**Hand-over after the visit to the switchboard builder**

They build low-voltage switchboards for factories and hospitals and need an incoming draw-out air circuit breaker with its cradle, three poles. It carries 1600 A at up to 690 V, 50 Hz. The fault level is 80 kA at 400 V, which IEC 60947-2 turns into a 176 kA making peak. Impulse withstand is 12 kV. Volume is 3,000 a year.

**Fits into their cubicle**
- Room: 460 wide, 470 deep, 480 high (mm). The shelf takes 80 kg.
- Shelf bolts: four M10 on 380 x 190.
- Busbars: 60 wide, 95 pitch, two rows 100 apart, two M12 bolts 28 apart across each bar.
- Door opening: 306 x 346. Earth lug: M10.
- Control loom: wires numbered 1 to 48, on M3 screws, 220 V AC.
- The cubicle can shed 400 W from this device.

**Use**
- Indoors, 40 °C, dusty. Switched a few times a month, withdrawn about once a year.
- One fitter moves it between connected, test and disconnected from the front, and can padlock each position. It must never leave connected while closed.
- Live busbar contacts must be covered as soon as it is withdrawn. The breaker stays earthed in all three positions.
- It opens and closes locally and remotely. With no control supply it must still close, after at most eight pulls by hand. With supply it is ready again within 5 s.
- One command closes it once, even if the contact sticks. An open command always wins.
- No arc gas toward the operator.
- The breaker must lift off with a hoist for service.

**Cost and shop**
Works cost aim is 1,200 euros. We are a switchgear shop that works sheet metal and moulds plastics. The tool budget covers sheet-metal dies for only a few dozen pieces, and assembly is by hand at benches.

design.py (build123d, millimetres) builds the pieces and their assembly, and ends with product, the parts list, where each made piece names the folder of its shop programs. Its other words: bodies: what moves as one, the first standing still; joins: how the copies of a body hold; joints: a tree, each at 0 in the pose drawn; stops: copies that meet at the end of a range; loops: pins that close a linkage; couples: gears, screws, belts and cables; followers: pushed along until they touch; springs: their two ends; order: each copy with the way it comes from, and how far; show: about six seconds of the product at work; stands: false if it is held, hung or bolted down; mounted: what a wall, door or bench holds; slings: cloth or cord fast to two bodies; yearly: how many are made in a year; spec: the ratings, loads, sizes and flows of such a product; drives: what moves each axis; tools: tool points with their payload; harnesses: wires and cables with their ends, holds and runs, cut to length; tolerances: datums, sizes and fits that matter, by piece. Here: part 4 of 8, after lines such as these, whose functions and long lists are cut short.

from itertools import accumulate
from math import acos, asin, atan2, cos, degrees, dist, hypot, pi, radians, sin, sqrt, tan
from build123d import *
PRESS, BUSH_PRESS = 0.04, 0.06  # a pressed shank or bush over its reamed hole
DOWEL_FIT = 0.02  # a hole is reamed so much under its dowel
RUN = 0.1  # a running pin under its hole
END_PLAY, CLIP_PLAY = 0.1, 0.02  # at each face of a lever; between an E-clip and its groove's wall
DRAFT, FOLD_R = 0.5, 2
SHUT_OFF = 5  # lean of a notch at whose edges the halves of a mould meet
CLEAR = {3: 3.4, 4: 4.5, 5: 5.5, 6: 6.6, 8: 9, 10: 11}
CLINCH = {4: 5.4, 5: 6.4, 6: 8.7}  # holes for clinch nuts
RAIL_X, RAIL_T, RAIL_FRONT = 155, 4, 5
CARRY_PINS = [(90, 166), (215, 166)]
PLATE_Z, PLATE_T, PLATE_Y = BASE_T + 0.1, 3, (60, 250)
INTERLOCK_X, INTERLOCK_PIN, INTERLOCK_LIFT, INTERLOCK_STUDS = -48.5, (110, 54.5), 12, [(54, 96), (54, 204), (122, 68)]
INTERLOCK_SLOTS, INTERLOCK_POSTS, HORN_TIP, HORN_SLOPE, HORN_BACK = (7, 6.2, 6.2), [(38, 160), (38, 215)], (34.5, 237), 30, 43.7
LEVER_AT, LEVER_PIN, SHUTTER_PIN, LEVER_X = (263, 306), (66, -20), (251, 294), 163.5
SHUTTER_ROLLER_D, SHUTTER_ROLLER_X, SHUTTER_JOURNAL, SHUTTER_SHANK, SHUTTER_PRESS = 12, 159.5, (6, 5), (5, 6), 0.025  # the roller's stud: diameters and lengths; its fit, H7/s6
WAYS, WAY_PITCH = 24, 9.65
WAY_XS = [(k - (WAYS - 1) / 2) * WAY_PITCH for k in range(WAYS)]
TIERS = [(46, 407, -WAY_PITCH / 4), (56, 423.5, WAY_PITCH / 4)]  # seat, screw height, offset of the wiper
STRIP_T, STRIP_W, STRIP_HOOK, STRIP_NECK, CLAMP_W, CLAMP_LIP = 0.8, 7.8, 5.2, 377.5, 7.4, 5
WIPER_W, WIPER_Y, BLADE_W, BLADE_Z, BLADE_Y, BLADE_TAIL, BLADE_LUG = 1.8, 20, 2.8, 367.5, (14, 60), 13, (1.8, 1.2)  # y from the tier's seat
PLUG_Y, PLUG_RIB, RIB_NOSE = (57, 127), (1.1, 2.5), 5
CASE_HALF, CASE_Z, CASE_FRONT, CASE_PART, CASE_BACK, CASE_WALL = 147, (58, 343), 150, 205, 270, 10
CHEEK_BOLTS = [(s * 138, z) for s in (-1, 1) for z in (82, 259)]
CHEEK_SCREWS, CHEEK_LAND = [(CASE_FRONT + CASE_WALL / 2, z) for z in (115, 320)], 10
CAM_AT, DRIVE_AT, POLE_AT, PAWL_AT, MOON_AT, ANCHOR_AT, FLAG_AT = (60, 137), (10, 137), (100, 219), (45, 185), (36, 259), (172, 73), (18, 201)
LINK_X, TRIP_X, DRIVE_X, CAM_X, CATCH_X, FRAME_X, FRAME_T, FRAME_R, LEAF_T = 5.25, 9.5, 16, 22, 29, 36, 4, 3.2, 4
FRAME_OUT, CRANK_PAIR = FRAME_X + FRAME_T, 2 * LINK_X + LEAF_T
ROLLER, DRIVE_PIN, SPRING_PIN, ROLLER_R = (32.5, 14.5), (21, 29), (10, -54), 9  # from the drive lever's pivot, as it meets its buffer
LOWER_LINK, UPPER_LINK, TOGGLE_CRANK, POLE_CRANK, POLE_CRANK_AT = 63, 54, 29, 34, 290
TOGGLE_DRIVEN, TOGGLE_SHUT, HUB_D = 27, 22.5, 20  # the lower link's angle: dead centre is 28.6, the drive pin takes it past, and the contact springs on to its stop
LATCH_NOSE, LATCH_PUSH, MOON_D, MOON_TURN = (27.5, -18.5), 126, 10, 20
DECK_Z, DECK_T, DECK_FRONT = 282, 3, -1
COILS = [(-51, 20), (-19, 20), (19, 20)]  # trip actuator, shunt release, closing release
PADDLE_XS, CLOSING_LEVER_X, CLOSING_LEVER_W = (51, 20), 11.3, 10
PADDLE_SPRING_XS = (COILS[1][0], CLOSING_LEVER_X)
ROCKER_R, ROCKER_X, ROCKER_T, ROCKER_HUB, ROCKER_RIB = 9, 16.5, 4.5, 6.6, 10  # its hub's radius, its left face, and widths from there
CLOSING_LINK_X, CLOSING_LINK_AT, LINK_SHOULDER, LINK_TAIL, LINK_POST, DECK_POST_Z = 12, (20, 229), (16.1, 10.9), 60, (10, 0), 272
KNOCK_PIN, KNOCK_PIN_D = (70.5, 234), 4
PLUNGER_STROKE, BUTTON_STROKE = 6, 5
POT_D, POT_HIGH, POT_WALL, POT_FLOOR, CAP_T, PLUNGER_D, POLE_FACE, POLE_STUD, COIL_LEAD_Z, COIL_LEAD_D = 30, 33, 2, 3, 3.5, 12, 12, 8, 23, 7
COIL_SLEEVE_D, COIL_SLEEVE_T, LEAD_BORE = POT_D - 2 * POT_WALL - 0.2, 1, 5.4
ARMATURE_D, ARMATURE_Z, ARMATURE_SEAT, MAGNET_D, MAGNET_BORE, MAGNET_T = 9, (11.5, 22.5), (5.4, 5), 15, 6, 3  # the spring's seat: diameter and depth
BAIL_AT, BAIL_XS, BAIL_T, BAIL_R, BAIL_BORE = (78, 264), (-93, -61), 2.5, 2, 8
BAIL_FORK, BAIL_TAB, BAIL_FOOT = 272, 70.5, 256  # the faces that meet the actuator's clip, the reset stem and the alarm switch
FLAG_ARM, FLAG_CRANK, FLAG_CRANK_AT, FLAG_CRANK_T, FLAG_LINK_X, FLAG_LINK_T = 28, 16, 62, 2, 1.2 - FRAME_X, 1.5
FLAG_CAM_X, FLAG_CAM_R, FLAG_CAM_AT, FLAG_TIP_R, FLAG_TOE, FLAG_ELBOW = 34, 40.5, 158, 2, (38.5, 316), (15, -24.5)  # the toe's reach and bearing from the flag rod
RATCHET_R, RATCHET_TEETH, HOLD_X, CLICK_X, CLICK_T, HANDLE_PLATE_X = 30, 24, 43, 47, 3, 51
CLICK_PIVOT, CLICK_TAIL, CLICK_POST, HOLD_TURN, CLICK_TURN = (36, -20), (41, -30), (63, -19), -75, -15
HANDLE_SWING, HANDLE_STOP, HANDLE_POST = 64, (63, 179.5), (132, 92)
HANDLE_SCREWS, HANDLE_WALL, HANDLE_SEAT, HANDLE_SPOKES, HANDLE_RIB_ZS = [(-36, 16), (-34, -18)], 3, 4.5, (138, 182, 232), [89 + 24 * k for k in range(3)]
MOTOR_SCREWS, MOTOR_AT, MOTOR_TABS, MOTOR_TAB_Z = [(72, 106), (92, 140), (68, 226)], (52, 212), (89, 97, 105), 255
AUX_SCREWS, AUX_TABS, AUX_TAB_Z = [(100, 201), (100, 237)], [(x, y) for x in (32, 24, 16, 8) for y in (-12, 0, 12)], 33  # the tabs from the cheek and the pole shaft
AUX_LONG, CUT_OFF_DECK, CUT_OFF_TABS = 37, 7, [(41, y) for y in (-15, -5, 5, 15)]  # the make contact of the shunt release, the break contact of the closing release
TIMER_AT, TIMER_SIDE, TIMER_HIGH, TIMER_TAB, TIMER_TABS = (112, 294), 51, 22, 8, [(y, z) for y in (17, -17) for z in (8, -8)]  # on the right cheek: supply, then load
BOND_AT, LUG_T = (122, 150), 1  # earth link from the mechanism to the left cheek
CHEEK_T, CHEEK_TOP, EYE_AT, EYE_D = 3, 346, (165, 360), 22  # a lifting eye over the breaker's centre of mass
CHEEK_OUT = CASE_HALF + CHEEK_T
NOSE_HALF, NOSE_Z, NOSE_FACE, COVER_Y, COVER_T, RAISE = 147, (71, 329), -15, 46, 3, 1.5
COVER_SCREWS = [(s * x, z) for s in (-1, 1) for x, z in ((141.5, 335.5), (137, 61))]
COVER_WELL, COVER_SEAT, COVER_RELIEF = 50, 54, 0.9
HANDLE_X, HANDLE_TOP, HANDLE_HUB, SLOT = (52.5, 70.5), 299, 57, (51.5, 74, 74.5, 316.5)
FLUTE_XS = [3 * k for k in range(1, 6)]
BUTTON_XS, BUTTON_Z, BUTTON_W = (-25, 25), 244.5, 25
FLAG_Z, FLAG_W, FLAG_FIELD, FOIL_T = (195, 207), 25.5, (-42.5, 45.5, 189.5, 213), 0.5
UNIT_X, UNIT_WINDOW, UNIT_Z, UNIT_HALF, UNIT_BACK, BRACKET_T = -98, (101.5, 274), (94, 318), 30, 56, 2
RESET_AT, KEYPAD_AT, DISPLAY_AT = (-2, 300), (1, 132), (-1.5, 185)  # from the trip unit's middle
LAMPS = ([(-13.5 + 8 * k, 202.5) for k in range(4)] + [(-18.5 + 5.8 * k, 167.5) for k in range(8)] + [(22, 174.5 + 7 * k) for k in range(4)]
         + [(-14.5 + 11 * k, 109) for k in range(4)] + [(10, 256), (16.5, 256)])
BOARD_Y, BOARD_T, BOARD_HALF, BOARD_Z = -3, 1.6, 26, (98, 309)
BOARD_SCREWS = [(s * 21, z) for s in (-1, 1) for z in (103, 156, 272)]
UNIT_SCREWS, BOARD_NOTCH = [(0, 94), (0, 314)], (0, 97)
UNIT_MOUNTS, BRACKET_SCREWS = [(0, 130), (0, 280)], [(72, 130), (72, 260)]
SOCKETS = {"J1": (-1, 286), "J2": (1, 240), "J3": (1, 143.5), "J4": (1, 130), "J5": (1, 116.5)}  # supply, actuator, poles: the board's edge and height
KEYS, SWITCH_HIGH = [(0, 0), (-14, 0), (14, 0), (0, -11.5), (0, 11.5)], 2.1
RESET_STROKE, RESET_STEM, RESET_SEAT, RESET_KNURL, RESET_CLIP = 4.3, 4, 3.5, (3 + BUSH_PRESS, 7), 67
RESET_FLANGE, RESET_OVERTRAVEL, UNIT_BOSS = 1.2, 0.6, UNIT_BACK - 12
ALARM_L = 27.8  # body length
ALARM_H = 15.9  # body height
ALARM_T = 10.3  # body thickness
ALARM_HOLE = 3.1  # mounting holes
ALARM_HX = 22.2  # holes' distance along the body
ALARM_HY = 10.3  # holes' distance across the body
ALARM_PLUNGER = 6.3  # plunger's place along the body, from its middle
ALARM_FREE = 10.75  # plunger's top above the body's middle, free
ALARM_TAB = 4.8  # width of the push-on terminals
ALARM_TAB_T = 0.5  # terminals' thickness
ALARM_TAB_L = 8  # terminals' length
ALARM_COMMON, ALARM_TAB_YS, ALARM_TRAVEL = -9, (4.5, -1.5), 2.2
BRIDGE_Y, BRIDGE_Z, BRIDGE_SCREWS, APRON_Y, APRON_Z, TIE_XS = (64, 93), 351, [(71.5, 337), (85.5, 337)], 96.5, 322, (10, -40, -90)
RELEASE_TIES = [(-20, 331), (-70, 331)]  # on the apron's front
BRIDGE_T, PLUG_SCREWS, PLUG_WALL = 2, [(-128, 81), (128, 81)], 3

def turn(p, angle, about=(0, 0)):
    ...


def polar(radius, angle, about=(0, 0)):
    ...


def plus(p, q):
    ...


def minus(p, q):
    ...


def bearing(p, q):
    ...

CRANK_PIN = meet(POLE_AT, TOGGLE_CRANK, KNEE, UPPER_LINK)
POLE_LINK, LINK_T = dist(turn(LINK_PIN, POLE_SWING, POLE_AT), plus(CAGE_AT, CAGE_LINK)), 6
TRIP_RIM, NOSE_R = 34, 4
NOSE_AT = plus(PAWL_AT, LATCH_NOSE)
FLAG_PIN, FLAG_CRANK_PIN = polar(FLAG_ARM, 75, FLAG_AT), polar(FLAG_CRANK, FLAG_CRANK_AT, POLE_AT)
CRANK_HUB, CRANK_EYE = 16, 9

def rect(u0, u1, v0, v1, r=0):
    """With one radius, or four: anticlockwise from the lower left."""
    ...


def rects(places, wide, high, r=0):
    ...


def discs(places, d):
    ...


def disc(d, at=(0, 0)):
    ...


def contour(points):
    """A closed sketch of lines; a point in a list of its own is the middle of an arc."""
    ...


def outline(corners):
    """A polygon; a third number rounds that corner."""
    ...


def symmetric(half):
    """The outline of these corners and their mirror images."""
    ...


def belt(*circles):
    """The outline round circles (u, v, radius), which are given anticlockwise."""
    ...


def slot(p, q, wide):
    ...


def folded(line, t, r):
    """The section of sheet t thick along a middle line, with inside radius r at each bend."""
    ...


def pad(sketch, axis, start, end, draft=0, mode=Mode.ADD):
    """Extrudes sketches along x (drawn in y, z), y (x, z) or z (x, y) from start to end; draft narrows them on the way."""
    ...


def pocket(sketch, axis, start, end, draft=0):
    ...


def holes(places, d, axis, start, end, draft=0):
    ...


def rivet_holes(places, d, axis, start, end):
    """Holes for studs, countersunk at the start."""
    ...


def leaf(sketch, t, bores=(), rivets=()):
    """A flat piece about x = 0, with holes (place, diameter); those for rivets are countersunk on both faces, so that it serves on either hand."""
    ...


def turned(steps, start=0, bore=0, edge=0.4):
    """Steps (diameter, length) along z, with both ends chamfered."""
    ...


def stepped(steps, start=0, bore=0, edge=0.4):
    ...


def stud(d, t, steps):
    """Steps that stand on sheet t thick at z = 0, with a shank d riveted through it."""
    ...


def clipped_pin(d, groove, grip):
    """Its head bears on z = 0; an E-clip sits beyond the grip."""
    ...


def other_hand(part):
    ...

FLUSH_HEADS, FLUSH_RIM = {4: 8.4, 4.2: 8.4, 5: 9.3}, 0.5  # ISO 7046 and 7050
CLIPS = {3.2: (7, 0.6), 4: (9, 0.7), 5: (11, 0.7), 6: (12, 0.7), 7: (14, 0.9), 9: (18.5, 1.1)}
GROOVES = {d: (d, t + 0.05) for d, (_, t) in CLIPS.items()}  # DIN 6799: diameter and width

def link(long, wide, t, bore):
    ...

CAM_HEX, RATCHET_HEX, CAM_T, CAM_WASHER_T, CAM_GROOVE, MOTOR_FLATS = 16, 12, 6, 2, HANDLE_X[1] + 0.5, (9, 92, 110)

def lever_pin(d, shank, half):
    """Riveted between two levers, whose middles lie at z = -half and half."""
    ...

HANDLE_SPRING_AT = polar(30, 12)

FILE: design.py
def make_handle_plate():
    """It carries the driving click; the ends of its notch meet the stop pin."""
    stop = minus(HANDLE_STOP, CAM_AT)
    r, a = hypot(*stop), bearing((0, 0), stop)
    pivot, post = turn(CLICK_PIVOT, CLICK_TURN), turn(CLICK_POST, CLICK_TURN)
    with BuildPart() as piece:
        leaf(belt((0, 0, 47), (*post, 6)), PLATE_T, [((0, 0), 12), (pivot, 5), (post, 4), (HANDLE_SPRING_AT, 4), *[(p, 5) for p in HANDLE_SCREWS]])
        pocket([slot(polar(r, b), polar(70, b), 8) for b in (a, a - HANDLE_SWING)]
               + [contour([polar(r - 4.3, a), [polar(r - 4.3, a - HANDLE_SWING / 2)], polar(r - 4.3, a - HANDLE_SWING), polar(70, a - HANDLE_SWING), polar(70, a)])], "x", -3, 3)
    return piece.part


HANDLE_FRONT, HANDLE_KNEE, HANDLE_FOOT, FLUTE = NOSE_FACE - 1 - CAM_AT[0], 188 - CAM_AT[1], polar(HANDLE_HUB + 0.5, 178), 0.5


def handle_skin(deep, ahead=1):
    """A layer along the handle's front, from its top to its hub."""
    line = [(HANDLE_FRONT, HANDLE_TOP - CAM_AT[1] + 1), (HANDLE_FRONT, HANDLE_KNEE), HANDLE_FOOT]
    return outline([*[(y + deep, z) for y, z in line], *[(HANDLE_FRONT - ahead, z) for _, z in line[::-2]]])


def make_handle():
    """About the cam shaft; x = 0 lies on its plate. A ribbed shell, open to the right."""
    wide, front, top, knee = HANDLE_X[1] - HANDLE_X[0], HANDLE_FRONT, HANDLE_TOP - CAM_AT[1], HANDLE_KNEE
    side = contour([(front, top), (front, knee), HANDLE_FOOT, [polar(HANDLE_HUB, 210)], polar(HANDLE_HUB, 240), polar(14, 300), [polar(14, 0)], polar(14, 60),
                    (front + 22, knee + 14), (front + 12, top)])
    ribs = [*[slot((0, 0), polar(105, a), 2) for a in HANDLE_SPOKES], *rects([(front, z) for z in HANDLE_RIB_ZS], 60, 2)]
    cells = offset(side, -HANDLE_WALL, kind=Kind.INTERSECTION) - ribs - disc(17)
    with BuildPart() as piece:
        pad(side, "x", wide, 0, DRAFT)
        pocket(cells, "x", wide, HANDLE_WALL, DRAFT)
        pad(discs(HANDLE_SCREWS, 12), "x", HANDLE_WALL, HANDLE_SEAT, 2)
        for x in FLUTE_XS:
            pocket(handle_skin(FLUTE), "x", x - 0.6, x + 0.6)
        pocket(disc(12.35), "x", wide, 0, DRAFT)
        holes(HANDLE_SCREWS, CLEAR[5], "x", 0, HANDLE_SEAT)
    return piece.part


def make_motor_case():
    """Gear motor with freewheel and limit switch; x = 0 lies on the breaker's cheek."""
    can, tips = minus(MOTOR_AT, CAM_AT), MOTOR_TAB_Z - CAM_AT[1]
    with BuildPart() as piece:
        pad(belt((0, 0, 48), (*can, 30)), "x", -24, -4)
        pad(disc(54, can), "x", -68, -24)
        pad(disc(44), "x", -38, -24)
        pad(rect(-44, -24, -20, 16, 2), "x", -44, -24)
        pad(rects([(MOTOR_TABS[1] - CASE_HALF, can[0])], 26, 16, 2), "z", can[1], tips - 8)
        pad(rects([(x - CASE_HALF, can[0]) for x in MOTOR_TABS], 4.8, 0.8), "z", tips - 8, tips)  # tabs 4.8 x 0.8, DIN 46244
        pad(discs([minus(p, CAM_AT) for p in MOTOR_SCREWS], 12), "x", -4, 0)
        holes([minus(p, CAM_AT) for p in MOTOR_SCREWS], 5, "x", -12, 0)
        pocket(disc(24.1), "x", -38, -20)
    return piece.part


def make_motor_hub():
    with BuildPart() as piece:
        turned([(24, 34.8)])
        pocket(disc(12) & rects([(0, 0)], 14, MOTOR_FLATS[0] + RUN)[0], "z", 0, 19)
    return piece.part


# ================================================================ Toggle, latches and pole shaft
TRIP_SPRING_AT, PAWL_HOOK, PAWL_RECESS = polar(26, 14), (30, 4), (11.5, 1.5)
PAWL_LAND, PAWL_HEEL = 2.5, (10.6, 1.7)  # degrees of the tail's top that are level; where its bevel ends, and how much lower


def make_trip_lever():
    """About the cam shaft, as latched. The pawl props the tooth, and rides on the rim once tripped."""
    touch = minus(polar(-NOSE_R, LATCH_PUSH, NOSE_AT), CAM_AT)
    lean = hypot(*touch) * cos(radians(bearing((0, 0), touch) - LATCH_PUSH + 90))
    crest = polar(sqrt(lean ** 2 + TRIP_RIM ** 2 - hypot(*touch) ** 2) - lean, LATCH_PUSH - 90, touch)
    foot = minus(DRIVE_AT, CAM_AT)
    with BuildPart() as piece:
        leaf([disc(34), belt((0, 0, 13.5), (*foot, 8)), contour([(0, -16), polar(TRIP_RIM, -6), [polar(TRIP_RIM, 25)], crest, polar(-2.9, LATCH_PUSH - 90, touch), polar(26, 95), (-16, 0)])], LEAF_T,
             [((0, 0), HUB_D), (TRIP_SPRING_AT, 4)], [(foot, 7)])
    return piece.part


def make_anchor_pin():
    return lever_pin(9 - RUN, 7, TRIP_X)


def make_knee_pin():
    return lever_pin(6 - RUN / 2, 5, LINK_X)


def make_toggle_pin():
    return clipped_pin(6, 5, CRANK_PAIR)


def make_link_pin():
    return clipped_pin(8, 6, CRANK_PAIR)


def make_lower_link():
    """Its heel stops on the cam shaft past centre; the drive pin pushes its back."""
    shaft, pin = turn(minus(CAM_AT, DRIVE_AT), -TOGGLE_SHUT), turn(DRIVE_PIN, -TOGGLE_DRIVEN)
    with BuildPart() as piece:
        leaf([belt((0, 0, 8), (LOWER_LINK, 0, 6.5), (*polar(-13.5, bearing(shaft, pin), pin), 8)),
              outline([(20, 0), (shaft[0] - 8, shaft[1] + HUB_D / 2, 3), (shaft[0] + 6, shaft[1] + HUB_D / 2, 3), (LOWER_LINK, 0)])], LEAF_T, [((0, 0), 9)], [((LOWER_LINK, 0), 5)])
    return piece.part


def make_upper_link():
    return link(UPPER_LINK, 13, LINK_T, 6)


def make_latch_pawl():
    """About its stud, as latched: the load squeezes the nose out, and the half-moon holds the tail.
    The tail's bevelled heel never leaves the half-moon's edge, and lifts it on the way back, so that the latch resets itself."""
    moon, (heel, drop) = minus(MOON_AT, PAWL_AT), PAWL_HEEL
    reach, way = hypot(*moon) - 0.3, bearing((0, 0), moon)
    edge, elbow = way - degrees(MOON_D / 2 / reach), (23, -6, 5.5)
    with BuildPart() as piece:
        leaf([belt((0, 0, 8), elbow), belt(elbow, (*LATCH_NOSE, NOSE_R)), belt(elbow, (*PAWL_HOOK, 3.5)),
              contour([polar(7, way + 90), polar(7, way - 90), (6, 52), polar(reach - drop - 4, edge - heel), polar(reach - drop, edge - heel), polar(reach, edge - PAWL_LAND),
                       polar(reach, edge), polar(reach - 28, edge)])], LEAF_T, [((0, 0), 8), (PAWL_HOOK, 2.5)])
        pocket(disc(PAWL_RECESS[0]), "x", LEAF_T / 2 - PAWL_RECESS[1], LEAF_T)
    return piece.part


MOON_ANGLE = bearing(PAWL_AT, MOON_AT) - 90 - MOON_TURN  # the flat's slope at rest, with one edge in the tail's way
PADDLE_T, PADDLE_LEG, MOON_START, MOON_JOURNAL, MOON_FILLET = 1.5, (5.5, -22), 0.5, 4.6, 0.5
PADDLE_REACH, PADDLE_W, PADDLE_COLLAR = 22, 13, (5, 1.6, -11.5)  # a collar's bore, height and place on the leg
PADDLE_COLLAR_X = PADDLE_SPRING_XS[0] + PADDLE_XS[1]
MOON_GROOVE, ROCKER_GROOVE = FRAME_X - END_PLAY - GROOVES[7][1], ROCKER_X + ROCKER_HUB + END_PLAY
MOONS = {"Trip shaft": (58, [(MOON_JOURNAL, 33), (44, 60)], [MOON_GROOVE], PADDLE_XS),
         "Closing shaft": (FRAME_OUT + 1, [(MOON_JOURNAL, ROCKER_X + 0.3), (25, 33)], [ROCKER_GROOVE, MOON_GROOVE], [CLOSING_LEVER_X])}  # end, flats, clips' grooves, tapped holes


def moon_steps(name, stock=0):
    """The stock on the diameter is ground off after hardening."""
    end, _, grooves, _ = MOONS[name]
    starts = [MOON_START + MOON_JOURNAL, *[x + GROOVES[7][1] for x in grooves]]
    steps = [step for a, b in zip(starts, [*grooves, end]) for step in ((MOON_D - RUN + stock, b - a), GROOVES[7])]
    return [(6 - RUN + stock, MOON_JOURNAL), *steps[:-1]]


def turned_moon(name, stock=0):
    with BuildPart() as piece:
        turned(moon_steps(name, stock), MOON_START)
        fillet(piece.edges().filter_by(GeomType.CIRCLE).sort_by_distance((0, 0, MOON_START + MOON_JOURNAL))[0], MOON_FILLET)
    return piece.part


def half_moon(name):
    """z runs outward from the middle bearing."""
    shaft, (_, flats, _, threads) = turned_moon(name), MOONS[name]
    with BuildPart() as piece:
        add(shaft)
        pocket([rect(-6, 0, *span, MOON_FILLET) for span in flats], "x", -6, 6)
        holes([(0, x) for x in threads], 3, "y", 0, 6)
    return piece.part


def make_trip_shaft():
    return half_moon("Trip shaft")


def make_closing_shaft():
    return half_moon("Closing shaft")


def paddle(reach, wide):
    (face, foot), h = PADDLE_LEG, PADDLE_T / 2
    with BuildPart() as piece:
        leaf(folded([(-reach, -h), (face + h, -h), (face + h, foot)], PADDLE_T, 1), wide)
        pocket(disc(CLEAR[3]), "z", -2, 0)
    return piece.part


def with_collar(lever, x):
    """Extruded from the hanging leg, it stands in the end of the return spring."""
    (face, _), (bore, high, z) = PADDLE_LEG, PADDLE_COLLAR
    with BuildPart() as piece:
        add(lever)
        pad(disc(bore + PADDLE_T, (x, z)), "y", face + PADDLE_T, face + PADDLE_T + high)
        holes([(x, z)], bore, "y", face, face + PADDLE_T + high)
    return piece.part


def make_paddle():
    """Under the trip shaft's flats: a plunger presses the long leg, the open button or the interlock slide the hanging one."""
    return with_collar(paddle(PADDLE_REACH, PADDLE_W), PADDLE_COLLAR_X)


def make_closing_lever():
    """Under the closing shaft's flat. Only the closing link reaches it."""
    return with_collar(paddle(MOON_D / 2, CLOSING_LEVER_W), 0)


def make_closing_rocker():
    """Free on the closing shaft; x = 0 is its left face. The closing plunger presses its arm, the close button its rib, and it carries the closing link."""
    pin, (face, foot) = minus(CLOSING_LINK_AT, MOON_AT), PADDLE_LEG
    link_side = CLOSING_LINK_X + PLATE_T / 2 - ROCKER_X
    tilted = lambda sketch: Rot(Z=MOON_ANGLE) * sketch
    with BuildPart() as piece:
        pad(belt((0, 0, ROCKER_R), (*pin, 6.5), (*turn((face + 1, foot + 1), MOON_ANGLE), 4)) + tilted(rect(-22, 0, -6, 0, 1)), "x", 0, ROCKER_T, 1)
        pad(disc(16), "x", ROCKER_T, ROCKER_HUB, 1)
        pad(tilted(rect(face, face + 3, foot + 1, -9, 0.8)), "x", ROCKER_T, ROCKER_RIB, DRAFT)
        for start, end in ((0, link_side), (ROCKER_T, link_side - PLATE_T + CRANK_PAIR)):
            pad(disc(11.5, pin), "x", start, end, 1)
        pocket([disc(MOON_D + 0.3), disc(6.3, pin)], "x", link_side, ROCKER_RIB, DRAFT)
    return piece.part


def make_closing_link():
    """About its pin. The shoulder turns the closing lever, and slips off under it before the stroke ends: one command closes once, however long it stands.
    The tail bears under a pin of the pole shaft, which holds the shoulder clear of the lever unless the poles are open."""
    (reach, high), top = LINK_SHOULDER, KNOCK_PIN[1] - KNOCK_PIN_D / 2 - CLOSING_LINK_AT[1]
    with BuildPart() as piece:
        leaf(outline([(-6.5, -6.5, 6), (reach, -6.5, 6), (LINK_TAIL, top - 5, 2), (LINK_TAIL, top, 1), (reach, top, 1), (reach, high, 0.3), (-6.5, 4.5, 5)]), PLATE_T,
             [((0, 0), 6), (LINK_POST, 4)])
    return piece.part


def make_interlock_slide():
    """The slope of its horn turns the trip shaft's paddle, and frees the latch after 4.6 of lift; the horn's back then keeps it turned, however far the slide rises.
    The top stud and the one beside the pin guide it; the middle one, in a wider slot, keeps it from twisting."""
    (y, low), (_, high), (rear, toe) = INTERLOCK_STUDS
    (front, top), foot = HORN_TIP, low - INTERLOCK_LIFT
    horn = outline([(y, high - 8), (y, high + 8), (HORN_BACK, high + 16, 4), (HORN_BACK, top - (HORN_BACK - front) * tan(radians(HORN_SLOPE)), 1), (front, top, 0.5),
                    (front - 3, top - 6, 3), (front - 3, high + 8, 4)])
    arm = belt((y + 2, foot, 9), (*INTERLOCK_PIN, 5.5), (rear, toe - INTERLOCK_LIFT, 7), (rear, toe, 7))
    with BuildPart() as piece:
        leaf([belt((y, foot, 8), (y, high, 8)), horn, arm], PLATE_T, [(INTERLOCK_PIN, 6 - DOWEL_FIT), (INTERLOCK_POSTS[1], 4)])
        pocket([slot((u, z - 0.1), (u, z - INTERLOCK_LIFT + 0.1), wide) for (u, z), wide in zip(INTERLOCK_STUDS, INTERLOCK_SLOTS)], "x", -3, 3)
    return piece.part


def make_interlock_stud():
    gap = -INTERLOCK_X - PLATE_T / 2 - END_PLAY - FRAME_OUT
    return stud(5, FRAME_T, [(10, gap), (6, PLATE_T + 2 * END_PLAY), GROOVES[5], (6, 1.5)])


POLE_STEPS, AUX_FLAT = [(12 - RUN, 7.5), (16 - RUN, 35), (20, 2 * CASE_HALF - 42), (12 - RUN, 7.5)], (6.5, -CHEEK_OUT, 41 - CHEEK_OUT)


def make_pole_shaft():
    """z runs as x does; the flat drives the auxiliary switch."""
    with BuildPart() as piece:
        turned(POLE_STEPS, -CHEEK_OUT - 1)
        pocket(rect(-9, 9, AUX_FLAT[0], 9), "z", *AUX_FLAT[1:])
    return piece.part

def make_pole_crank():
    with BuildPart() as piece:
        leaf(belt((0, 0, CRANK_HUB), (POLE_CRANK, 0, CRANK_EYE)), LEAF_T, [((0, 0), 20.1), ((POLE_CRANK, 0), 8)])
    return piece.part


def make_spring_crank():
    with BuildPart() as piece:
        leaf(belt((0, 0, CRANK_HUB), (POLE_CRANK, 0, CRANK_EYE)), LEAF_T, [((0, 0), 20.1)])
        rivet_holes([(POLE_CRANK, 0)], 8, "x", -LEAF_T / 2, LEAF_T / 2)
    return piece.part


def make_middle_crank():
    pin, knock = [turn(minus(p, POLE_AT), -POLE_CRANK_AT) for p in (CRANK_PIN, KNOCK_PIN)]
    with BuildPart() as piece:
        leaf([belt((0, 0, CRANK_HUB), (*pin, 7.5), (POLE_CRANK, 0, CRANK_EYE)), belt((0, 0, 12), (*knock, 5))], LEAF_T,
             [((0, 0), 20.1), ((POLE_CRANK, 0), 8), (pin, 6), (knock, KNOCK_PIN_D - DOWEL_FIT)])
    return piece.part


def make_flag_crank():
    with BuildPart() as piece:
        leaf(belt((0, 0, 13), (FLAG_CRANK, 0, 5.5)), FLAG_CRANK_T, [((0, 0), 20.1), ((FLAG_CRANK, 0), 3 - DOWEL_FIT)])
    return piece.part


def make_pole_bush():
    return stepped([(16 + BUSH_PRESS, CHEEK_T), (20, 3)], -CHEEK_T, bore=12)


def make_opening_post():
    return stud(8, LEAF_T, [(10, 7.8), (7, 2.4), (10, 2)])


def make_handle_stop():
    return stud(8, FRAME_T, [(12, HANDLE_PLATE_X - PLATE_T / 2 - FRAME_OUT - 0.5), (8 - RUN, PLATE_T + 0.2)])


def make_aux_case():
    """Rotary switch with four changeovers, and a last deck whose two contacts cut off the releases; x = 0 lies on the breaker's cheek."""
    screws = [minus(p, POLE_AT) for p in AUX_SCREWS]
    with BuildPart() as piece:
        pad(rect(-22, 22, -25, 25, 3), "x", 0, AUX_LONG)
        pad(rect(-22, 22, -14, 25, 3), "x", AUX_LONG, AUX_LONG + CUT_OFF_DECK)
        pad(rects(AUX_TABS + CUT_OFF_TABS, 4.8, 0.8), "z", 25, AUX_TAB_Z)  # tabs 4.8 x 0.8, DIN 46244
        pocket(disc(22), "x", 0, AUX_LONG + CUT_OFF_DECK)
        holes(screws, 4, "x", 0, 10)
    return piece.part


def make_closing_timer():
    """It gives the closing release one pulse of 0.2 s for each command, however long that stands and whether or not the breaker closes; x = 0 lies on the cheek."""
    with BuildPart() as piece:
        pad(rects([(0, 0)], TIMER_SIDE, TIMER_SIDE, 3), "x", 0, -TIMER_HIGH)
        pocket(rects([(0, 0)], TIMER_SIDE - 3, TIMER_SIDE - 3, 1.5)[0] - disc(12), "x", -TIMER_HIGH, 1 - TIMER_HIGH)
        pad(rects(TIMER_TABS, 6.3, 0.8), "x", 1 - TIMER_HIGH, -TIMER_HIGH - TIMER_TAB)  # tabs 6.3 x 0.8, DIN 46244
        pocket(disc(CLEAR[5]), "x", 0, -TIMER_HIGH)
    return piece.part


def make_aux_rotor():
    with BuildPart() as piece:
        turned([(21.9, 32)])
        pocket(disc(16) - rect(-9, 9, 6.55, 9), "z", 0, 32)
    return piece.part


# ================================================================ Push solenoids: z = 0 lies on the deck
BOBBIN_LONG, BOBBIN_WALL, WINDING_D, PLUNGER_Z, PLUNGER_SEAT = POT_HIGH - CAP_T - POT_FLOOR, 1.2, 22.8, POLE_FACE + PLUNGER_STROKE, 5
BOBBIN_D = COIL_SLEEVE_D - 2 * COIL_SLEEVE_T - 0.3
BOBBIN_FLAT = WINDING_D / 2  # on the flanges, from the axis; it keeps the gate's vestige off the sleeve


def turned_pot():
    with BuildPart() as piece:
        turned([(POT_D, POT_HIGH)], bore=9)
        pocket(disc(POT_D - 2 * POT_WALL), "z", POT_FLOOR, POT_HIGH)
        pocket(disc(POT_D - 3), "z", POT_HIGH - CAP_T, POT_HIGH)
    return piece.part


def make_coil_pot():
    """The flux runs through pole piece, pot, cap and plunger, and back across the working gap."""
    pot = turned_pot()
    with BuildPart() as piece:
        add(pot)
        holes([(0, COIL_LEAD_Z)], COIL_LEAD_D, "y", 0, POT_D)
    return piece.part


def make_pole_piece():
    """Its M8 stud holds the solenoid on the deck."""
    with BuildPart() as piece:
        turned([(8, POLE_STUD), (9 + PRESS, POT_FLOOR), (PLUNGER_D - RUN, POLE_FACE - POT_FLOOR)], -POLE_STUD, bore=4.2)
        pocket(disc(6), "z", PLUNGER_SEAT, POLE_FACE)
    return piece.part


def make_coil_cap():
    return stepped([(POT_D - 3 + BUSH_PRESS, CAP_T)], POT_HIGH - CAP_T, bore=PLUNGER_D)


def make_bobbin():
    with BuildPart() as piece:
        turned([(PLUNGER_D + 2 * BOBBIN_WALL, BOBBIN_LONG)], POT_FLOOR, edge=0)
        for z in (POT_FLOOR, POT_FLOOR + BOBBIN_LONG - BOBBIN_WALL):
            pad(disc(BOBBIN_D) - rect(-BOBBIN_D, BOBBIN_D, BOBBIN_FLAT, BOBBIN_D), "z", z, z + BOBBIN_WALL, 2)
        for z in (POT_FLOOR, POT_FLOOR + BOBBIN_LONG):
            pocket(disc(PLUNGER_D + 0.4), "z", z, POT_FLOOR + BOBBIN_LONG / 2, DRAFT)
    return piece.part


def make_coil_sleeve():
    """Bonded to both flanges of the bobbin, it shuts the winding off from the earthed pot."""
    with BuildPart() as piece:
        turned([(COIL_SLEEVE_D, BOBBIN_LONG)], POT_FLOOR, COIL_SLEEVE_D - 2 * COIL_SLEEVE_T, 0)
        holes([(0, COIL_LEAD_Z)], LEAD_BORE, "y", 0, POT_D)
    return piece.part


def make_lead_bush():
    return stepped([(COIL_LEAD_D - RUN, POT_WALL), (COIL_LEAD_D + 2, 1)], -POT_WALL, LEAD_BORE, 0)


def make_winding():
    return stepped([(WINDING_D, BOBBIN_LONG - 2 * BOBBIN_WALL)], POT_FLOOR + BOBBIN_WALL, PLUNGER_D + 2 * BOBBIN_WALL, edge=0)


PLUNGER_TIP = MOON_AT[1] + (MOON_AT[0] - COILS[0][1]) * tan(radians(-MOON_ANGLE)) + 0.4 - DECK_Z - DECK_T


def make_plunger():
    with BuildPart() as piece:
        turned([(PLUNGER_D - RUN, POT_HIGH - POLE_FACE)], PLUNGER_Z)
        pocket(disc(4 - DOWEL_FIT), "z", PLUNGER_Z, PLUNGER_Z + 10)
    return piece.part


def make_push_pin():
    """Not magnetic. The clip in its groove is the stop at rest."""
    groove = -POLE_STUD - GROOVES[3.2][1]
    with BuildPart() as piece:
        turned([(4, groove - PLUNGER_TIP), GROOVES[3.2], (4, POLE_STUD + PLUNGER_Z + 8)], PLUNGER_TIP, edge=0)
        fillet(piece.edges().sort_by(Axis.Z)[0], 1.8)
        chamfer(piece.edges().sort_by(Axis.Z)[-1], 0.4)
    return piece.part


# ================================================================ Trip actuator and its reset
# In the same pot, a magnet holds the armature against a spring until a pulse in the winding turns its flux aside.
# The pin then keeps the trip shaft turned, so that the breaker can't close before the reset button has lifted the armature back.
# Where the latch frees, the pin turns the shaft with 280 N mm; after a peak of 176 kA the shaft needs 155.
ARMATURE_COLLAR, CORE_FLANGE, SHUNT_GAP = 1, (15, 3), 0.5
MAGNET_Z = POT_HIGH - CAP_T + CORE_FLANGE[1]


def make_armature_guide():
    """Its M8 stud holds the actuator on the deck."""
    top = sum(ARMATURE_Z) / 2
    with BuildPart() as piece:
        turned([(8, POLE_STUD), (9 + PRESS, POT_FLOOR), (PLUNGER_D - RUN, top - POT_FLOOR)], -POLE_STUD, bore=4.2)
        pocket(disc(ARMATURE_D), "z", ARMATURE_Z[0] - ARMATURE_COLLAR - PLUNGER_STROKE, top)
    return piece.part


def make_armature():
    (low, high), (seat, deep) = ARMATURE_Z, ARMATURE_SEAT
    with BuildPart() as piece:
        turned([(ARMATURE_D - RUN, high - low)], low, 4 - DOWEL_FIT, 0.2)
        pocket(disc(seat), "z", high - deep, high)
    return piece.part


def make_actuator_core():
    """It holds the armature with 45 N against the spring's 25. The spring runs through it and the magnet; the gap round its flange takes the flux that the winding turns aside."""
    face = ARMATURE_Z[1]
    return stepped([(PLUNGER_D - RUN, MAGNET_Z - CORE_FLANGE[1] - face), CORE_FLANGE], face, ARMATURE_SEAT[0])


def make_magnet():
    return stepped([(MAGNET_D, MAGNET_T)], bore=MAGNET_BORE, edge=0.2)


def make_magnet_cup():
    rim = POT_HIGH - CAP_T
    with BuildPart() as piece:
        turned([(POT_D - 3 + BUSH_PRESS, CORE_FLANGE[1] + MAGNET_T + POT_FLOOR)], rim)
        pocket(disc(CORE_FLANGE[0] + 2 * SHUNT_GAP), "z", rim, MAGNET_Z + MAGNET_T)
    return piece.part


def make_actuator_pin():
    """Not magnetic: its collar ends the stroke and keeps the armature from sticking to the guide's floor."""
    groove, collar = BAIL_FORK - DECK_Z - DECK_T, ARMATURE_Z[0] - ARMATURE_COLLAR
    with BuildPart() as piece:
        turned([(4, groove - PLUNGER_TIP), GROOVES[3.2], (4, collar - groove - GROOVES[3.2][1]), (6, ARMATURE_COLLAR), (4, 5.5)], PLUNGER_TIP, edge=0)
        fillet(piece.edges().sort_by(Axis.Z)[0], 1.8)
        chamfer(piece.edges().sort_by(Axis.Z)[-1], 0.4)
    return piece.part


def make_reset_bail():
    """About its stud; x as in the breaker. The fork lies under the actuator's clip, the tab behind the reset stem, the foot on the alarm switch.
    Tab and foot are set by bending."""
    (left, right), (y, z), h = BAIL_XS, BAIL_AT, BAIL_T / 2
    pin, fork, tab, foot = (COILS[0][0], COILS[0][1] - y), BAIL_FORK - z - h, BAIL_TAB - y + h, BAIL_FOOT - z + h
    stem, toe, tip = RESET_AT[1] - z, UNIT_BACK + 1.5 - y, UNIT_X + RESET_AT[0] - 4
    with BuildPart() as piece:
        pad(folded([(left, 5), (left, 10), (right, 10), (right, 5)], BAIL_T, BAIL_R), "z", -7, 7)
        pad(outline([(6, -7), (-6, -7), (pin[1] - 7, -3.5, 2), (pin[1] - 7, fork - 3.5), (pin[1] + 10, fork - 3.5), (-6, 7), (6, 7)]), "x", right - h, right + h)
        pad(folded([(right, fork - 5), (right, fork), (pin[0] + 5, fork)], BAIL_T, BAIL_R), "y", pin[1] - 7, pin[1] + 7)
        pocket(slot(plus(pin, (0, 0.25)), plus(pin, (10, 0.25)), 5), "z", fork - h, fork + h)
        pad(outline([(6, -7), (-6, -7, 2), (-11, foot + 3.5), (toe, foot + 3.5), (toe, 2.5, 2), (tab + 3.5, 9, 3), (tab + 3.5, stem + 5), (3.5, stem + 5, 2), (6, 7)]), "x", left - h, left + h)
        pad(folded([(left, tab + 5), (left, tab), (tip, tab)], BAIL_T, BAIL_R), "z", stem - 5, stem + 5)
        pad(folded([(left, foot + 5), (left, foot), (tip, foot)], BAIL_T, BAIL_R), "y", toe, toe + 7.5)
        pocket(disc(BAIL_BORE), "x", left - h, right + h)
    return piece.part


def make_bail_stud():
    left, right = BAIL_XS
    return stud(8, FRAME_T, [(11, -right - BAIL_T / 2 - 0.1 - FRAME_OUT), (BAIL_BORE - RUN, right - left + BAIL_T + 0.3), GROOVES[6], (BAIL_BORE - RUN, 2.5)])


def make_alarm_body():
    mid = ALARM_T / 2
    with BuildPart() as body:
        with Locations((0, 0, mid)):
            Box(ALARM_L, ALARM_H, ALARM_T)
        fillet(body.edges().filter_by(Axis.Z), 1)
        with Locations(*[(s * ALARM_HX / 2, -s * ALARM_HY / 2, mid) for s in (-1, 1)]):
            Cylinder(ALARM_HOLE / 2, ALARM_T, mode=Mode.SUBTRACT)
        with Locations((0, 0, ALARM_T)):
            Box(14, 8, 0.5, mode=Mode.SUBTRACT)  # the sunk field for the ratings
        with Locations(Location((ALARM_PLUNGER, ALARM_H / 2, mid), (90, 0, 0))):
            Cylinder(1.7, 12, mode=Mode.SUBTRACT)
        with Locations((ALARM_COMMON, -ALARM_H / 2 - ALARM_TAB_L / 2 + 0.5, mid)):
            Box(ALARM_TAB_T, ALARM_TAB_L + 1, ALARM_TAB)  # common
        with Locations(*[(ALARM_L / 2 + ALARM_TAB_L / 2 - 0.5, y, mid) for y in ALARM_TAB_YS]):
            Box(ALARM_TAB_L + 1, ALARM_TAB_T, ALARM_TAB)  # normally closed, normally open
        with Locations(Location((ALARM_COMMON, -ALARM_H / 2 - ALARM_TAB_L + 3, mid), (0, 90, 0))):
            Cylinder(0.8, 3, mode=Mode.SUBTRACT)
        with Locations(Location((ALARM_L / 2 + ALARM_TAB_L - 3, sum(ALARM_TAB_YS) / 2, mid), (90, 0, 0))):
            Cylinder(0.8, 9, mode=Mode.SUBTRACT)
    return body.part


def make_alarm_plunger():
    with BuildPart() as plunger:
        with Locations(Location((ALARM_PLUNGER, ALARM_FREE, ALARM_T / 2), (90, 0, 0))):
            Cylinder(1.6, 6, align=(Align.CENTER, Align.CENTER, Align.MIN))
        fillet(plunger.edges().group_by(Axis.Y)[-1], 1)
    return plunger.part


# ================================================================ Buttons and flags
BUTTON_FACE, STEM_SEAT, STEM_KNURL = NOSE_FACE - RAISE - 2, 11, (4 + BUSH_PRESS, 7)
BUTTON_RIM = BUTTON_FACE - DECK_FRONT + BUTTON_STROKE


def push_button(mark):
    """z points forward from its face."""
    with BuildPart() as piece:
        pad(rects([(0, 0)], BUTTON_W, BUTTON_W, 4.5), "z", BUTTON_RIM, 0, 1)
        fillet(piece.faces().sort_by(Axis.Z)[-1].edges(), 1.2)
        pocket(rects([(0, 0)], 19.5, 19.5, 3), "z", 0, -0.8, 60)
        pocket(mark, "z", -0.8, -1.2)
        pocket(rects([(0, 0)], BUTTON_W - 4, BUTTON_W - 4, 2.5), "z", BUTTON_RIM, -3, 1)
        pad(disc(7.4), "z", -3, -STEM_SEAT, 1)
        pocket(disc(4), "z", -3, -STEM_SEAT)
    return piece.part


def make_button_stem():
    """Knurled into its button, it slides in the deck and reaches a paddle."""
    groove = DECK_FRONT + DECK_T - BUTTON_FACE
    with BuildPart() as piece:
        turned([(3.4, 25.05), (5, 31 - groove), GROOVES[4], (5, groove - STEM_SEAT), STEM_KNURL], -56.8, edge=0)
        fillet(piece.edges().sort_by(Axis.Z)[0], 1.5)
        chamfer(piece.edges().sort_by(Axis.Z)[-1], 0.4)
    return piece.part


def make_open_button():
    return push_button(disc(10) - disc(7))


def make_close_button():
    return push_button(rect(-1.2, 1.2, -5.5, 5.5))


POSITION_SPOKE, CHARGE_SPOKE = -8.8, FLAG_CAM_X - BUTTON_XS[1] - 1.25


def flag_shell(top, bottom, spoke, x):
    """About the flag rod: a curved face and a hub, drafted both ways from the spoke at x. All but the face is."""
    middle = (top + bottom) / 2
    face = contour([polar(29, top), [polar(29, middle)], polar(29, bottom), polar(26.8, bottom), [polar(26.8, middle)], polar(26.8, top)])
    pad(spoke, "x", x, x + 2.5, 1)
    for s in (-1, 1):
        pad(face, "x", x, s * (FLAG_W / 2 + 1), 1)
        pad(disc(9.4), "x", x, s * 10.8, 1)
    for s in (-1, 1):
        pocket(disc(5.35), "x", s * 11, 0, 0.6)


def make_position_flag():
    pin = minus(FLAG_PIN, FLAG_AT)
    with BuildPart() as piece:
        flag_shell(135, 195, [outline([(0, 3), polar(28, 160), polar(28, 180), (0, -3)]), belt((0, 0, 4), (*pin, 3.5))], POSITION_SPOKE)
        pad(disc(2.9, pin), "x", POSITION_SPOKE, POSITION_SPOKE - 2)
    return piece.part


def make_charge_flag():
    """The flag cam lifts it by the toe; it falls back until the tab under its face meets the frame plate."""
    with BuildPart() as piece:
        flag_shell(166, 222.5, [outline([(0, 3), polar(28, 180), polar(28, 200), (0, -3)]), belt((0, 0, 4), (*FLAG_ELBOW, 3)), slot(FLAG_ELBOW, polar(*FLAG_TOE), 2 * FLAG_TIP_R)], CHARGE_SPOKE)
        pad(outline([polar(28.9, 221), polar(28.9, 233.5), polar(26.9, 233.5), polar(26.9, 221)]), "x", CHARGE_SPOKE, FLAG_W / 2 + 1, 1)
    return piece.part


def make_flag_rod():
    inner = BUTTON_XS[1] - 11
    return stepped([(4 - RUN, FRAME_T), (5, FRAME_X - inner), (6, 2 * inner), (5, FRAME_X - inner), (4 - RUN, FRAME_T)], -FRAME_OUT)


def make_flag_link():
    return link(dist(FLAG_PIN, FLAG_CRANK_PIN), 7, FLAG_LINK_T, 3.1)


# ================================================================ Cheeks, bridge and control plug
def cheek(bores, screws):
    """Its inner face is x = 0; tabs take the tie bolts behind and the cover in front. Its screws lie flush, so that the rails pass."""
    mid, front, back = CHEEK_T / 2, COVER_SEAT + CHEEK_T / 2, CASE_BACK + CHEEK_T / 2
    with BuildPart() as piece:
        pad(outline([(COVER_SEAT + 7, 52), (110, 52), (120, CASE_Z[0]), (CASE_BACK - 4, CASE_Z[0], 2), (CASE_BACK - 4, CHEEK_TOP, 4), (EYE_AT[0] + 42, CHEEK_TOP, 10),
                     (EYE_AT[0], CHEEK_TOP + 42, 20), (EYE_AT[0] - 42, CHEEK_TOP, 10), (COVER_SEAT + 7, CHEEK_TOP)]), "x", 0, CHEEK_T)
        for x, z in COVER_SCREWS[2:]:
            pad(folded([(mid, front + 8), (mid, front), (x - CASE_HALF - 8, front)], CHEEK_T, FOLD_R), "z", z - 9, z + 9)
            holes([(x - CASE_HALF, z)], 5, "y", COVER_SEAT, front + 3)
        for x, z in CHEEK_BOLTS[2:]:
            pad(folded([(mid, back - 8), (mid, back), (x - CASE_HALF - 7, back)], CHEEK_T, FOLD_R), "z", z - 11, z + 11)
            holes([(x - CASE_HALF, z)], CLEAR[6], "y", CASE_BACK, back + 3)
        rivet_holes(CARRY_PINS, 8, "x", 0, CHEEK_T)
        rivet_holes([SHUTTER_PIN], 6, "x", 0, CHEEK_T)
        pocket([disc(16, POLE_AT), disc(EYE_D, EYE_AT), *discs(BRIDGE_SCREWS, CLEAR[5]), *[disc(d, p) for p, d in bores]], "x", 0, CHEEK_T)
        for places, d in ((CHEEK_SCREWS, 4), screws):
            holes(places, CLEAR[d], "x", 0, CHEEK_T)
            holes(places, FLUSH_HEADS[d] + 2 * FLUSH_RIM, "x", CHEEK_T, 0, 45)
    return piece.part


def make_right_cheek():
    return cheek([(TIMER_AT, 5)], (MOTOR_SCREWS, 5))


def make_left_cheek():
    return other_hand(cheek([(BOND_AT, 4)], (AUX_SCREWS + BRACKET_SCREWS, 4)))


def make_carrying_pin():
    """The rail runs between its collar and its head, so that the breaker ties the two rails together."""
    gap = RAIL_X - RAIL_T / 2 - CHEEK_OUT
    return stud(8, CHEEK_T, [(18, gap - 0.3), (12, RAIL_T + 0.8), (18, 2.3)])


def make_shutter_pin():
    long, (d, deep) = SHUTTER_ROLLER_X - CHEEK_OUT, SHUTTER_SHANK
    post = stud(6, CHEEK_T, [(SHUTTER_ROLLER_D - 1, long)])
    with BuildPart() as piece:
        add(post)
        pocket(disc(d), "z", long, long - deep - 1)
    return piece.part


def make_shutter_stud():
    return stepped([plus(SHUTTER_SHANK, (SHUTTER_PRESS, 0)), minus(SHUTTER_JOURNAL, (RUN, 0)), (9, 1)], -SHUTTER_SHANK[1])


def make_shutter_roller():
    bore, long = SHUTTER_JOURNAL
    return stepped([(SHUTTER_ROLLER_D, long - 2 * END_PLAY)], END_PLAY, bore, 0.2)


def make_bridge():
    """The control wires are tied under its apron."""
    h = BRIDGE_T / 2
    x = CASE_HALF - h
    with BuildPart() as piece:
        pad(folded([(-x, -22), (-x, -h), (x, -h), (x, -22)], BRIDGE_T, 1.5), "y", *BRIDGE_Y)
        pad(folded([(BRIDGE_Y[1], -h), (APRON_Y, -h), (APRON_Y, APRON_Z - BRIDGE_Z)], BRIDGE_T, 1.5), "x", -100, 100)
        holes([(y, z - BRIDGE_Z) for y, z in BRIDGE_SCREWS], CLINCH[5], "x", -CASE_HALF, CASE_HALF)
        holes(PLUG_SCREWS, CLINCH[4], "z", -BRIDGE_T, 0)
        holes([(u, z - BRIDGE_Z) for u, z in (*[(u, APRON_Z + 5) for u in TIE_XS], *RELEASE_TIES)], 4.5, "y", APRON_Y - h, APRON_Y + h)
    return piece.part


BLADES = [(x + leg, y) for x in WAY_XS for y, _, leg in TIERS]
BLADE_TAILS = [(x, y + BLADE_Y[1]) for x, y in BLADES]


def make_control_plug():
    """z = 0 lies on the bridge, where it is set on a gauge. Ribs part the blades over their whole length, and their noses lead the wipers in.
    The tails reach down in two rows 10 apart, which leaves 7 of creepage between circuits and room for insulated receptacles."""
    top, (front, back), (wide, high) = BLADE_Z - STRIP_T - BRIDGE_Z, PLUG_Y, PLUG_RIB
    nose = back - 4
    rib = symmetric([(wide / 2, front + 2), (wide / 2, nose - RIB_NOSE), (0.25, nose)])
    with BuildPart() as piece:
        pad(rect(-121, 121, front, back, 3), "z", 0, top, 1)
        pad(rect(-134, 134, 73, 89, 3), "z", 0, PLUG_WALL, 1)
        pocket(rect(-118.5, 118.5, front + 2.5, back - 2.5, 1), "z", 0, top - PLUG_WALL, 1)
        pocket(outline([(nose, top), (back, top - 1.5), (back, top)]), "x", -122, 122)
        pad([Pos(x + WAY_PITCH / 4, 0) * rib for x, _ in BLADES[:-1]], "z", top, top + high, 2)
        pad(rect(-118, 118, front + 0.7, front + 2.3), "z", top, top + 1.4, 2)  # a lip guards the blades' ends
        pocket(rects(BLADE_TAILS, BLADE_W, STRIP_T), "z", top - PLUG_WALL, top)
        pocket(rects([(x, y - 0.6) for x, y in BLADE_TAILS], BLADE_W, 2), "z", top - 0.9, top)
        holes(PLUG_SCREWS, CLEAR[4], "z", 0, PLUG_WALL)
    return piece.part


def make_blade(staked=True):
    """A lug, half sheared out under the plug's wall, holds it while the wire is pushed on."""
    y, h = BLADE_Y[1], STRIP_T / 2
    lug = rects([(0, -STRIP_T - PLUG_WALL - BLADE_LUG[1] / 2)], *BLADE_LUG)
    with BuildPart() as piece:
        leaf(folded([(BLADE_Y[0], -h), (y, -h), (y, -BLADE_TAIL)], STRIP_T, STRIP_T), BLADE_W)
        if staked:
            pad(lug, "y", y + h, y + 2 * h)
            pocket(lug, "y", y - h, y)
    return piece.part


# ================================================================ Trip unit: x = 0 is its middle
UNIT_FACE = NOSE_FACE + 2
UNIT_SEAM = NOSE_FACE + COVER_T + 2.7
RESET_BACK, RESET_STOP = UNIT_SEAM + RESET_STROKE + RESET_FLANGE, UNIT_BOSS - RESET_OVERTRAVEL - CLIPS[3.2][1]
ALARM_AT = (RESET_AT[0] + ALARM_PLUNGER, BAIL_FOOT - ALARM_FREE)
ALARM_SCREWS = [plus(ALARM_AT, (s * ALARM_HX / 2, s * ALARM_HY / 2)) for s in (1, -1)]


def keys(gap):
    """The middle key and the four round it, each so much smaller than its field."""
    x, z = KEYPAD_AT
    field = contour([(-17.5 + gap, -14 + gap), [(0, -16.3 + gap)], (17.5 - gap, -14 + gap), [(19 - gap, 0)], (17.5 - gap, 14 - gap), [(0, 16.3 - gap)], (-17.5 + gap, 14 - gap), [(-19 + gap, 0)]])
    webs = [slot((-27, s * -19), (27, s * 19), 1.2 + 2 * gap) for s in (-1, 1)]
    ring = field - rects([(0, 0)], 20 + 2 * gap, 12.5 + 2 * gap, 2) - webs
    rounded = [Face(key.outer_wire().offset_2d(-1).offset_2d(1)) for key in ring.faces()]
    return [Pos(x, z) * key for key in [*rounded, *rects([(0, 0)], 17.6 - 2 * gap, 10.1 - 2 * gap, 1.2)]]


def make_unit_front():
    (z0, z1), (w0, w1) = UNIT_Z, UNIT_WINDOW
    with BuildPart() as piece:
        pad(rect(-UNIT_HALF, UNIT_HALF, z0 - 6, z1 + 2, 3), "y", UNIT_SEAM, UNIT_SEAM - 2.5, 1)
        pad(rect(-24.5, 24.5, w0 + 0.5, w1 - 0.5, 0.5), "y", UNIT_SEAM - 2.5, UNIT_FACE, 1)
        pocket([*keys(0), *discs(LAMPS, 2), *rects([DISPLAY_AT], 40.4, 16.4), *rects([RESET_AT], 16.4, 10.4, 2.2)], "y", UNIT_SEAM, UNIT_FACE, DRAFT)
        pad(discs(BOARD_SCREWS, 6.5), "y", UNIT_SEAM, BOARD_Y, 1)
        pad(discs(UNIT_SCREWS, 6.5), "y", UNIT_SEAM, UNIT_SEAM + 10, 1)
        holes(BOARD_SCREWS, 2.45, "y", BOARD_Y, BOARD_Y - 7, 0.6)
        holes(UNIT_SCREWS, 2.45, "y", UNIT_SEAM + 10, UNIT_SEAM + 0.5, 0.6)
    return piece.part


def socket_notches():
    return rects([(s * UNIT_HALF, z) for s, z in SOCKETS.values()], 10, 19), "y", UNIT_SEAM, BOARD_Y + 14, SHUT_OFF


def make_unit_case():
    z0, z1 = UNIT_Z
    outside = rect(-UNIT_HALF, UNIT_HALF, z0 - 6, z1 + 2, 3)
    with BuildPart() as piece:
        pad(outside, "y", UNIT_SEAM, UNIT_BACK, DRAFT)
        pocket(rect(2 - UNIT_HALF, UNIT_HALF - 2, z0 - 4, z1, 1.5), "y", UNIT_SEAM, UNIT_BACK - 2.5, 1)
        pad(discs(UNIT_SCREWS, 12), "y", UNIT_BACK - 2.5, UNIT_SEAM + 10, DRAFT)
        pad(outside, "y", UNIT_SEAM, UNIT_BACK, DRAFT, Mode.INTERSECT)
        pad([*discs(UNIT_MOUNTS, 8.5), *discs(ALARM_SCREWS, 6.5), disc(8, RESET_AT)], "y", UNIT_BACK - 2.5, UNIT_BOSS, 1)
        holes([*UNIT_SCREWS], 7.5, "y", UNIT_BACK, UNIT_SEAM + 12.5, DRAFT)
        holes(UNIT_SCREWS, 3.2, "y", UNIT_SEAM, UNIT_BACK)
        pocket([*discs(UNIT_MOUNTS, 3.4), *discs(ALARM_SCREWS, 2.4), disc(RESET_STEM + 0.5, RESET_AT)], "y", UNIT_BOSS, UNIT_BACK, DRAFT)
        pocket(*socket_notches())
    return piece.part


def make_keypad():
    with BuildPart() as piece:
        pad(rects([KEYPAD_AT], 42, 37, 3), "y", UNIT_SEAM, UNIT_SEAM + 1)
        pad(rects([KEYPAD_AT], 42, 37, 3)[0] - rects([KEYPAD_AT], 39, 34, 1.5), "y", UNIT_SEAM + 1, BOARD_Y)  # its rim stands on the board
        pad(keys(0.2), "y", UNIT_SEAM, UNIT_FACE - 0.6)
        pad(discs([plus(KEYPAD_AT, p) for p in KEYS], 4), "y", UNIT_SEAM + 1, BOARD_Y - SWITCH_HIGH - 0.1, 3)
    return piece.part


def make_light_pipe():
    """z points forward from the back of the unit's front."""
    return stepped([(1.9, 4), (3, 0.8), (1.9, UNIT_SEAM - UNIT_FACE - 0.3)], -4.8, edge=0)


def make_display():
    """Four digits of seven segments."""
    fields = [(0, z, 2.1, 0.5) for z in (-4.7, 0, 4.7)] + [(x, z, 0.5, 1.7) for x in (-2.7, 2.7) for z in (-2.35, 2.35)]
    lean, corners = tan(radians(8)), ((-1, -1), (1, -1), (1, 1), (-1, 1))
    bars = [outline([(x + i * w + lean * (z + j * h), z + j * h) for i, j in corners]) for x, z, w, h in fields] + [disc(1, (4.2, -4.7))]
    with BuildPart() as piece:
        pad(rects([(0, 0)], 40, 16), "y", UNIT_FACE, BOARD_Y)
        pocket([Pos(10 * k - 15.4, 0) * bar for k in range(4) for bar in bars], "y", UNIT_FACE, UNIT_FACE + 0.3)
    return piece.part


def make_trip_board():
    with BuildPart() as piece:
        pad(rect(-BOARD_HALF, BOARD_HALF, *BOARD_Z, 2), "z", 0, BOARD_T)
        pocket(slot(BOARD_NOTCH, (0, 0), 14), "z", 0, BOARD_T)
        pocket([*discs(BOARD_SCREWS, 3.2), disc(RESET_STEM + 1, RESET_AT)], "z", 0, BOARD_T)
    return piece.part


def make_reset_button():
    """z points forward from its back. It stands out after a fault trip."""
    face = RESET_BACK - NOSE_FACE + 1.5
    with BuildPart() as piece:
        pad(rects([(0, 0)], 16, 10, 2), "z", RESET_FLANGE, face, DRAFT)
        fillet(piece.faces().sort_by(Axis.Z)[-1].edges(), 0.8)
        pad(rects([(0, 0)], 19, 13, 2), "z", 0, RESET_FLANGE)
        pocket(rects([(0, 0)], 13, 7, 1), "z", 0, RESET_SEAT, 1)
        pocket(rects([(-4.6, 0), (4.6, 0)], 3.4, 6.6, 0.8), "z", RESET_SEAT, face - 2, 1)
        pocket(disc(3), "z", RESET_SEAT, face - 2)
    return piece.part
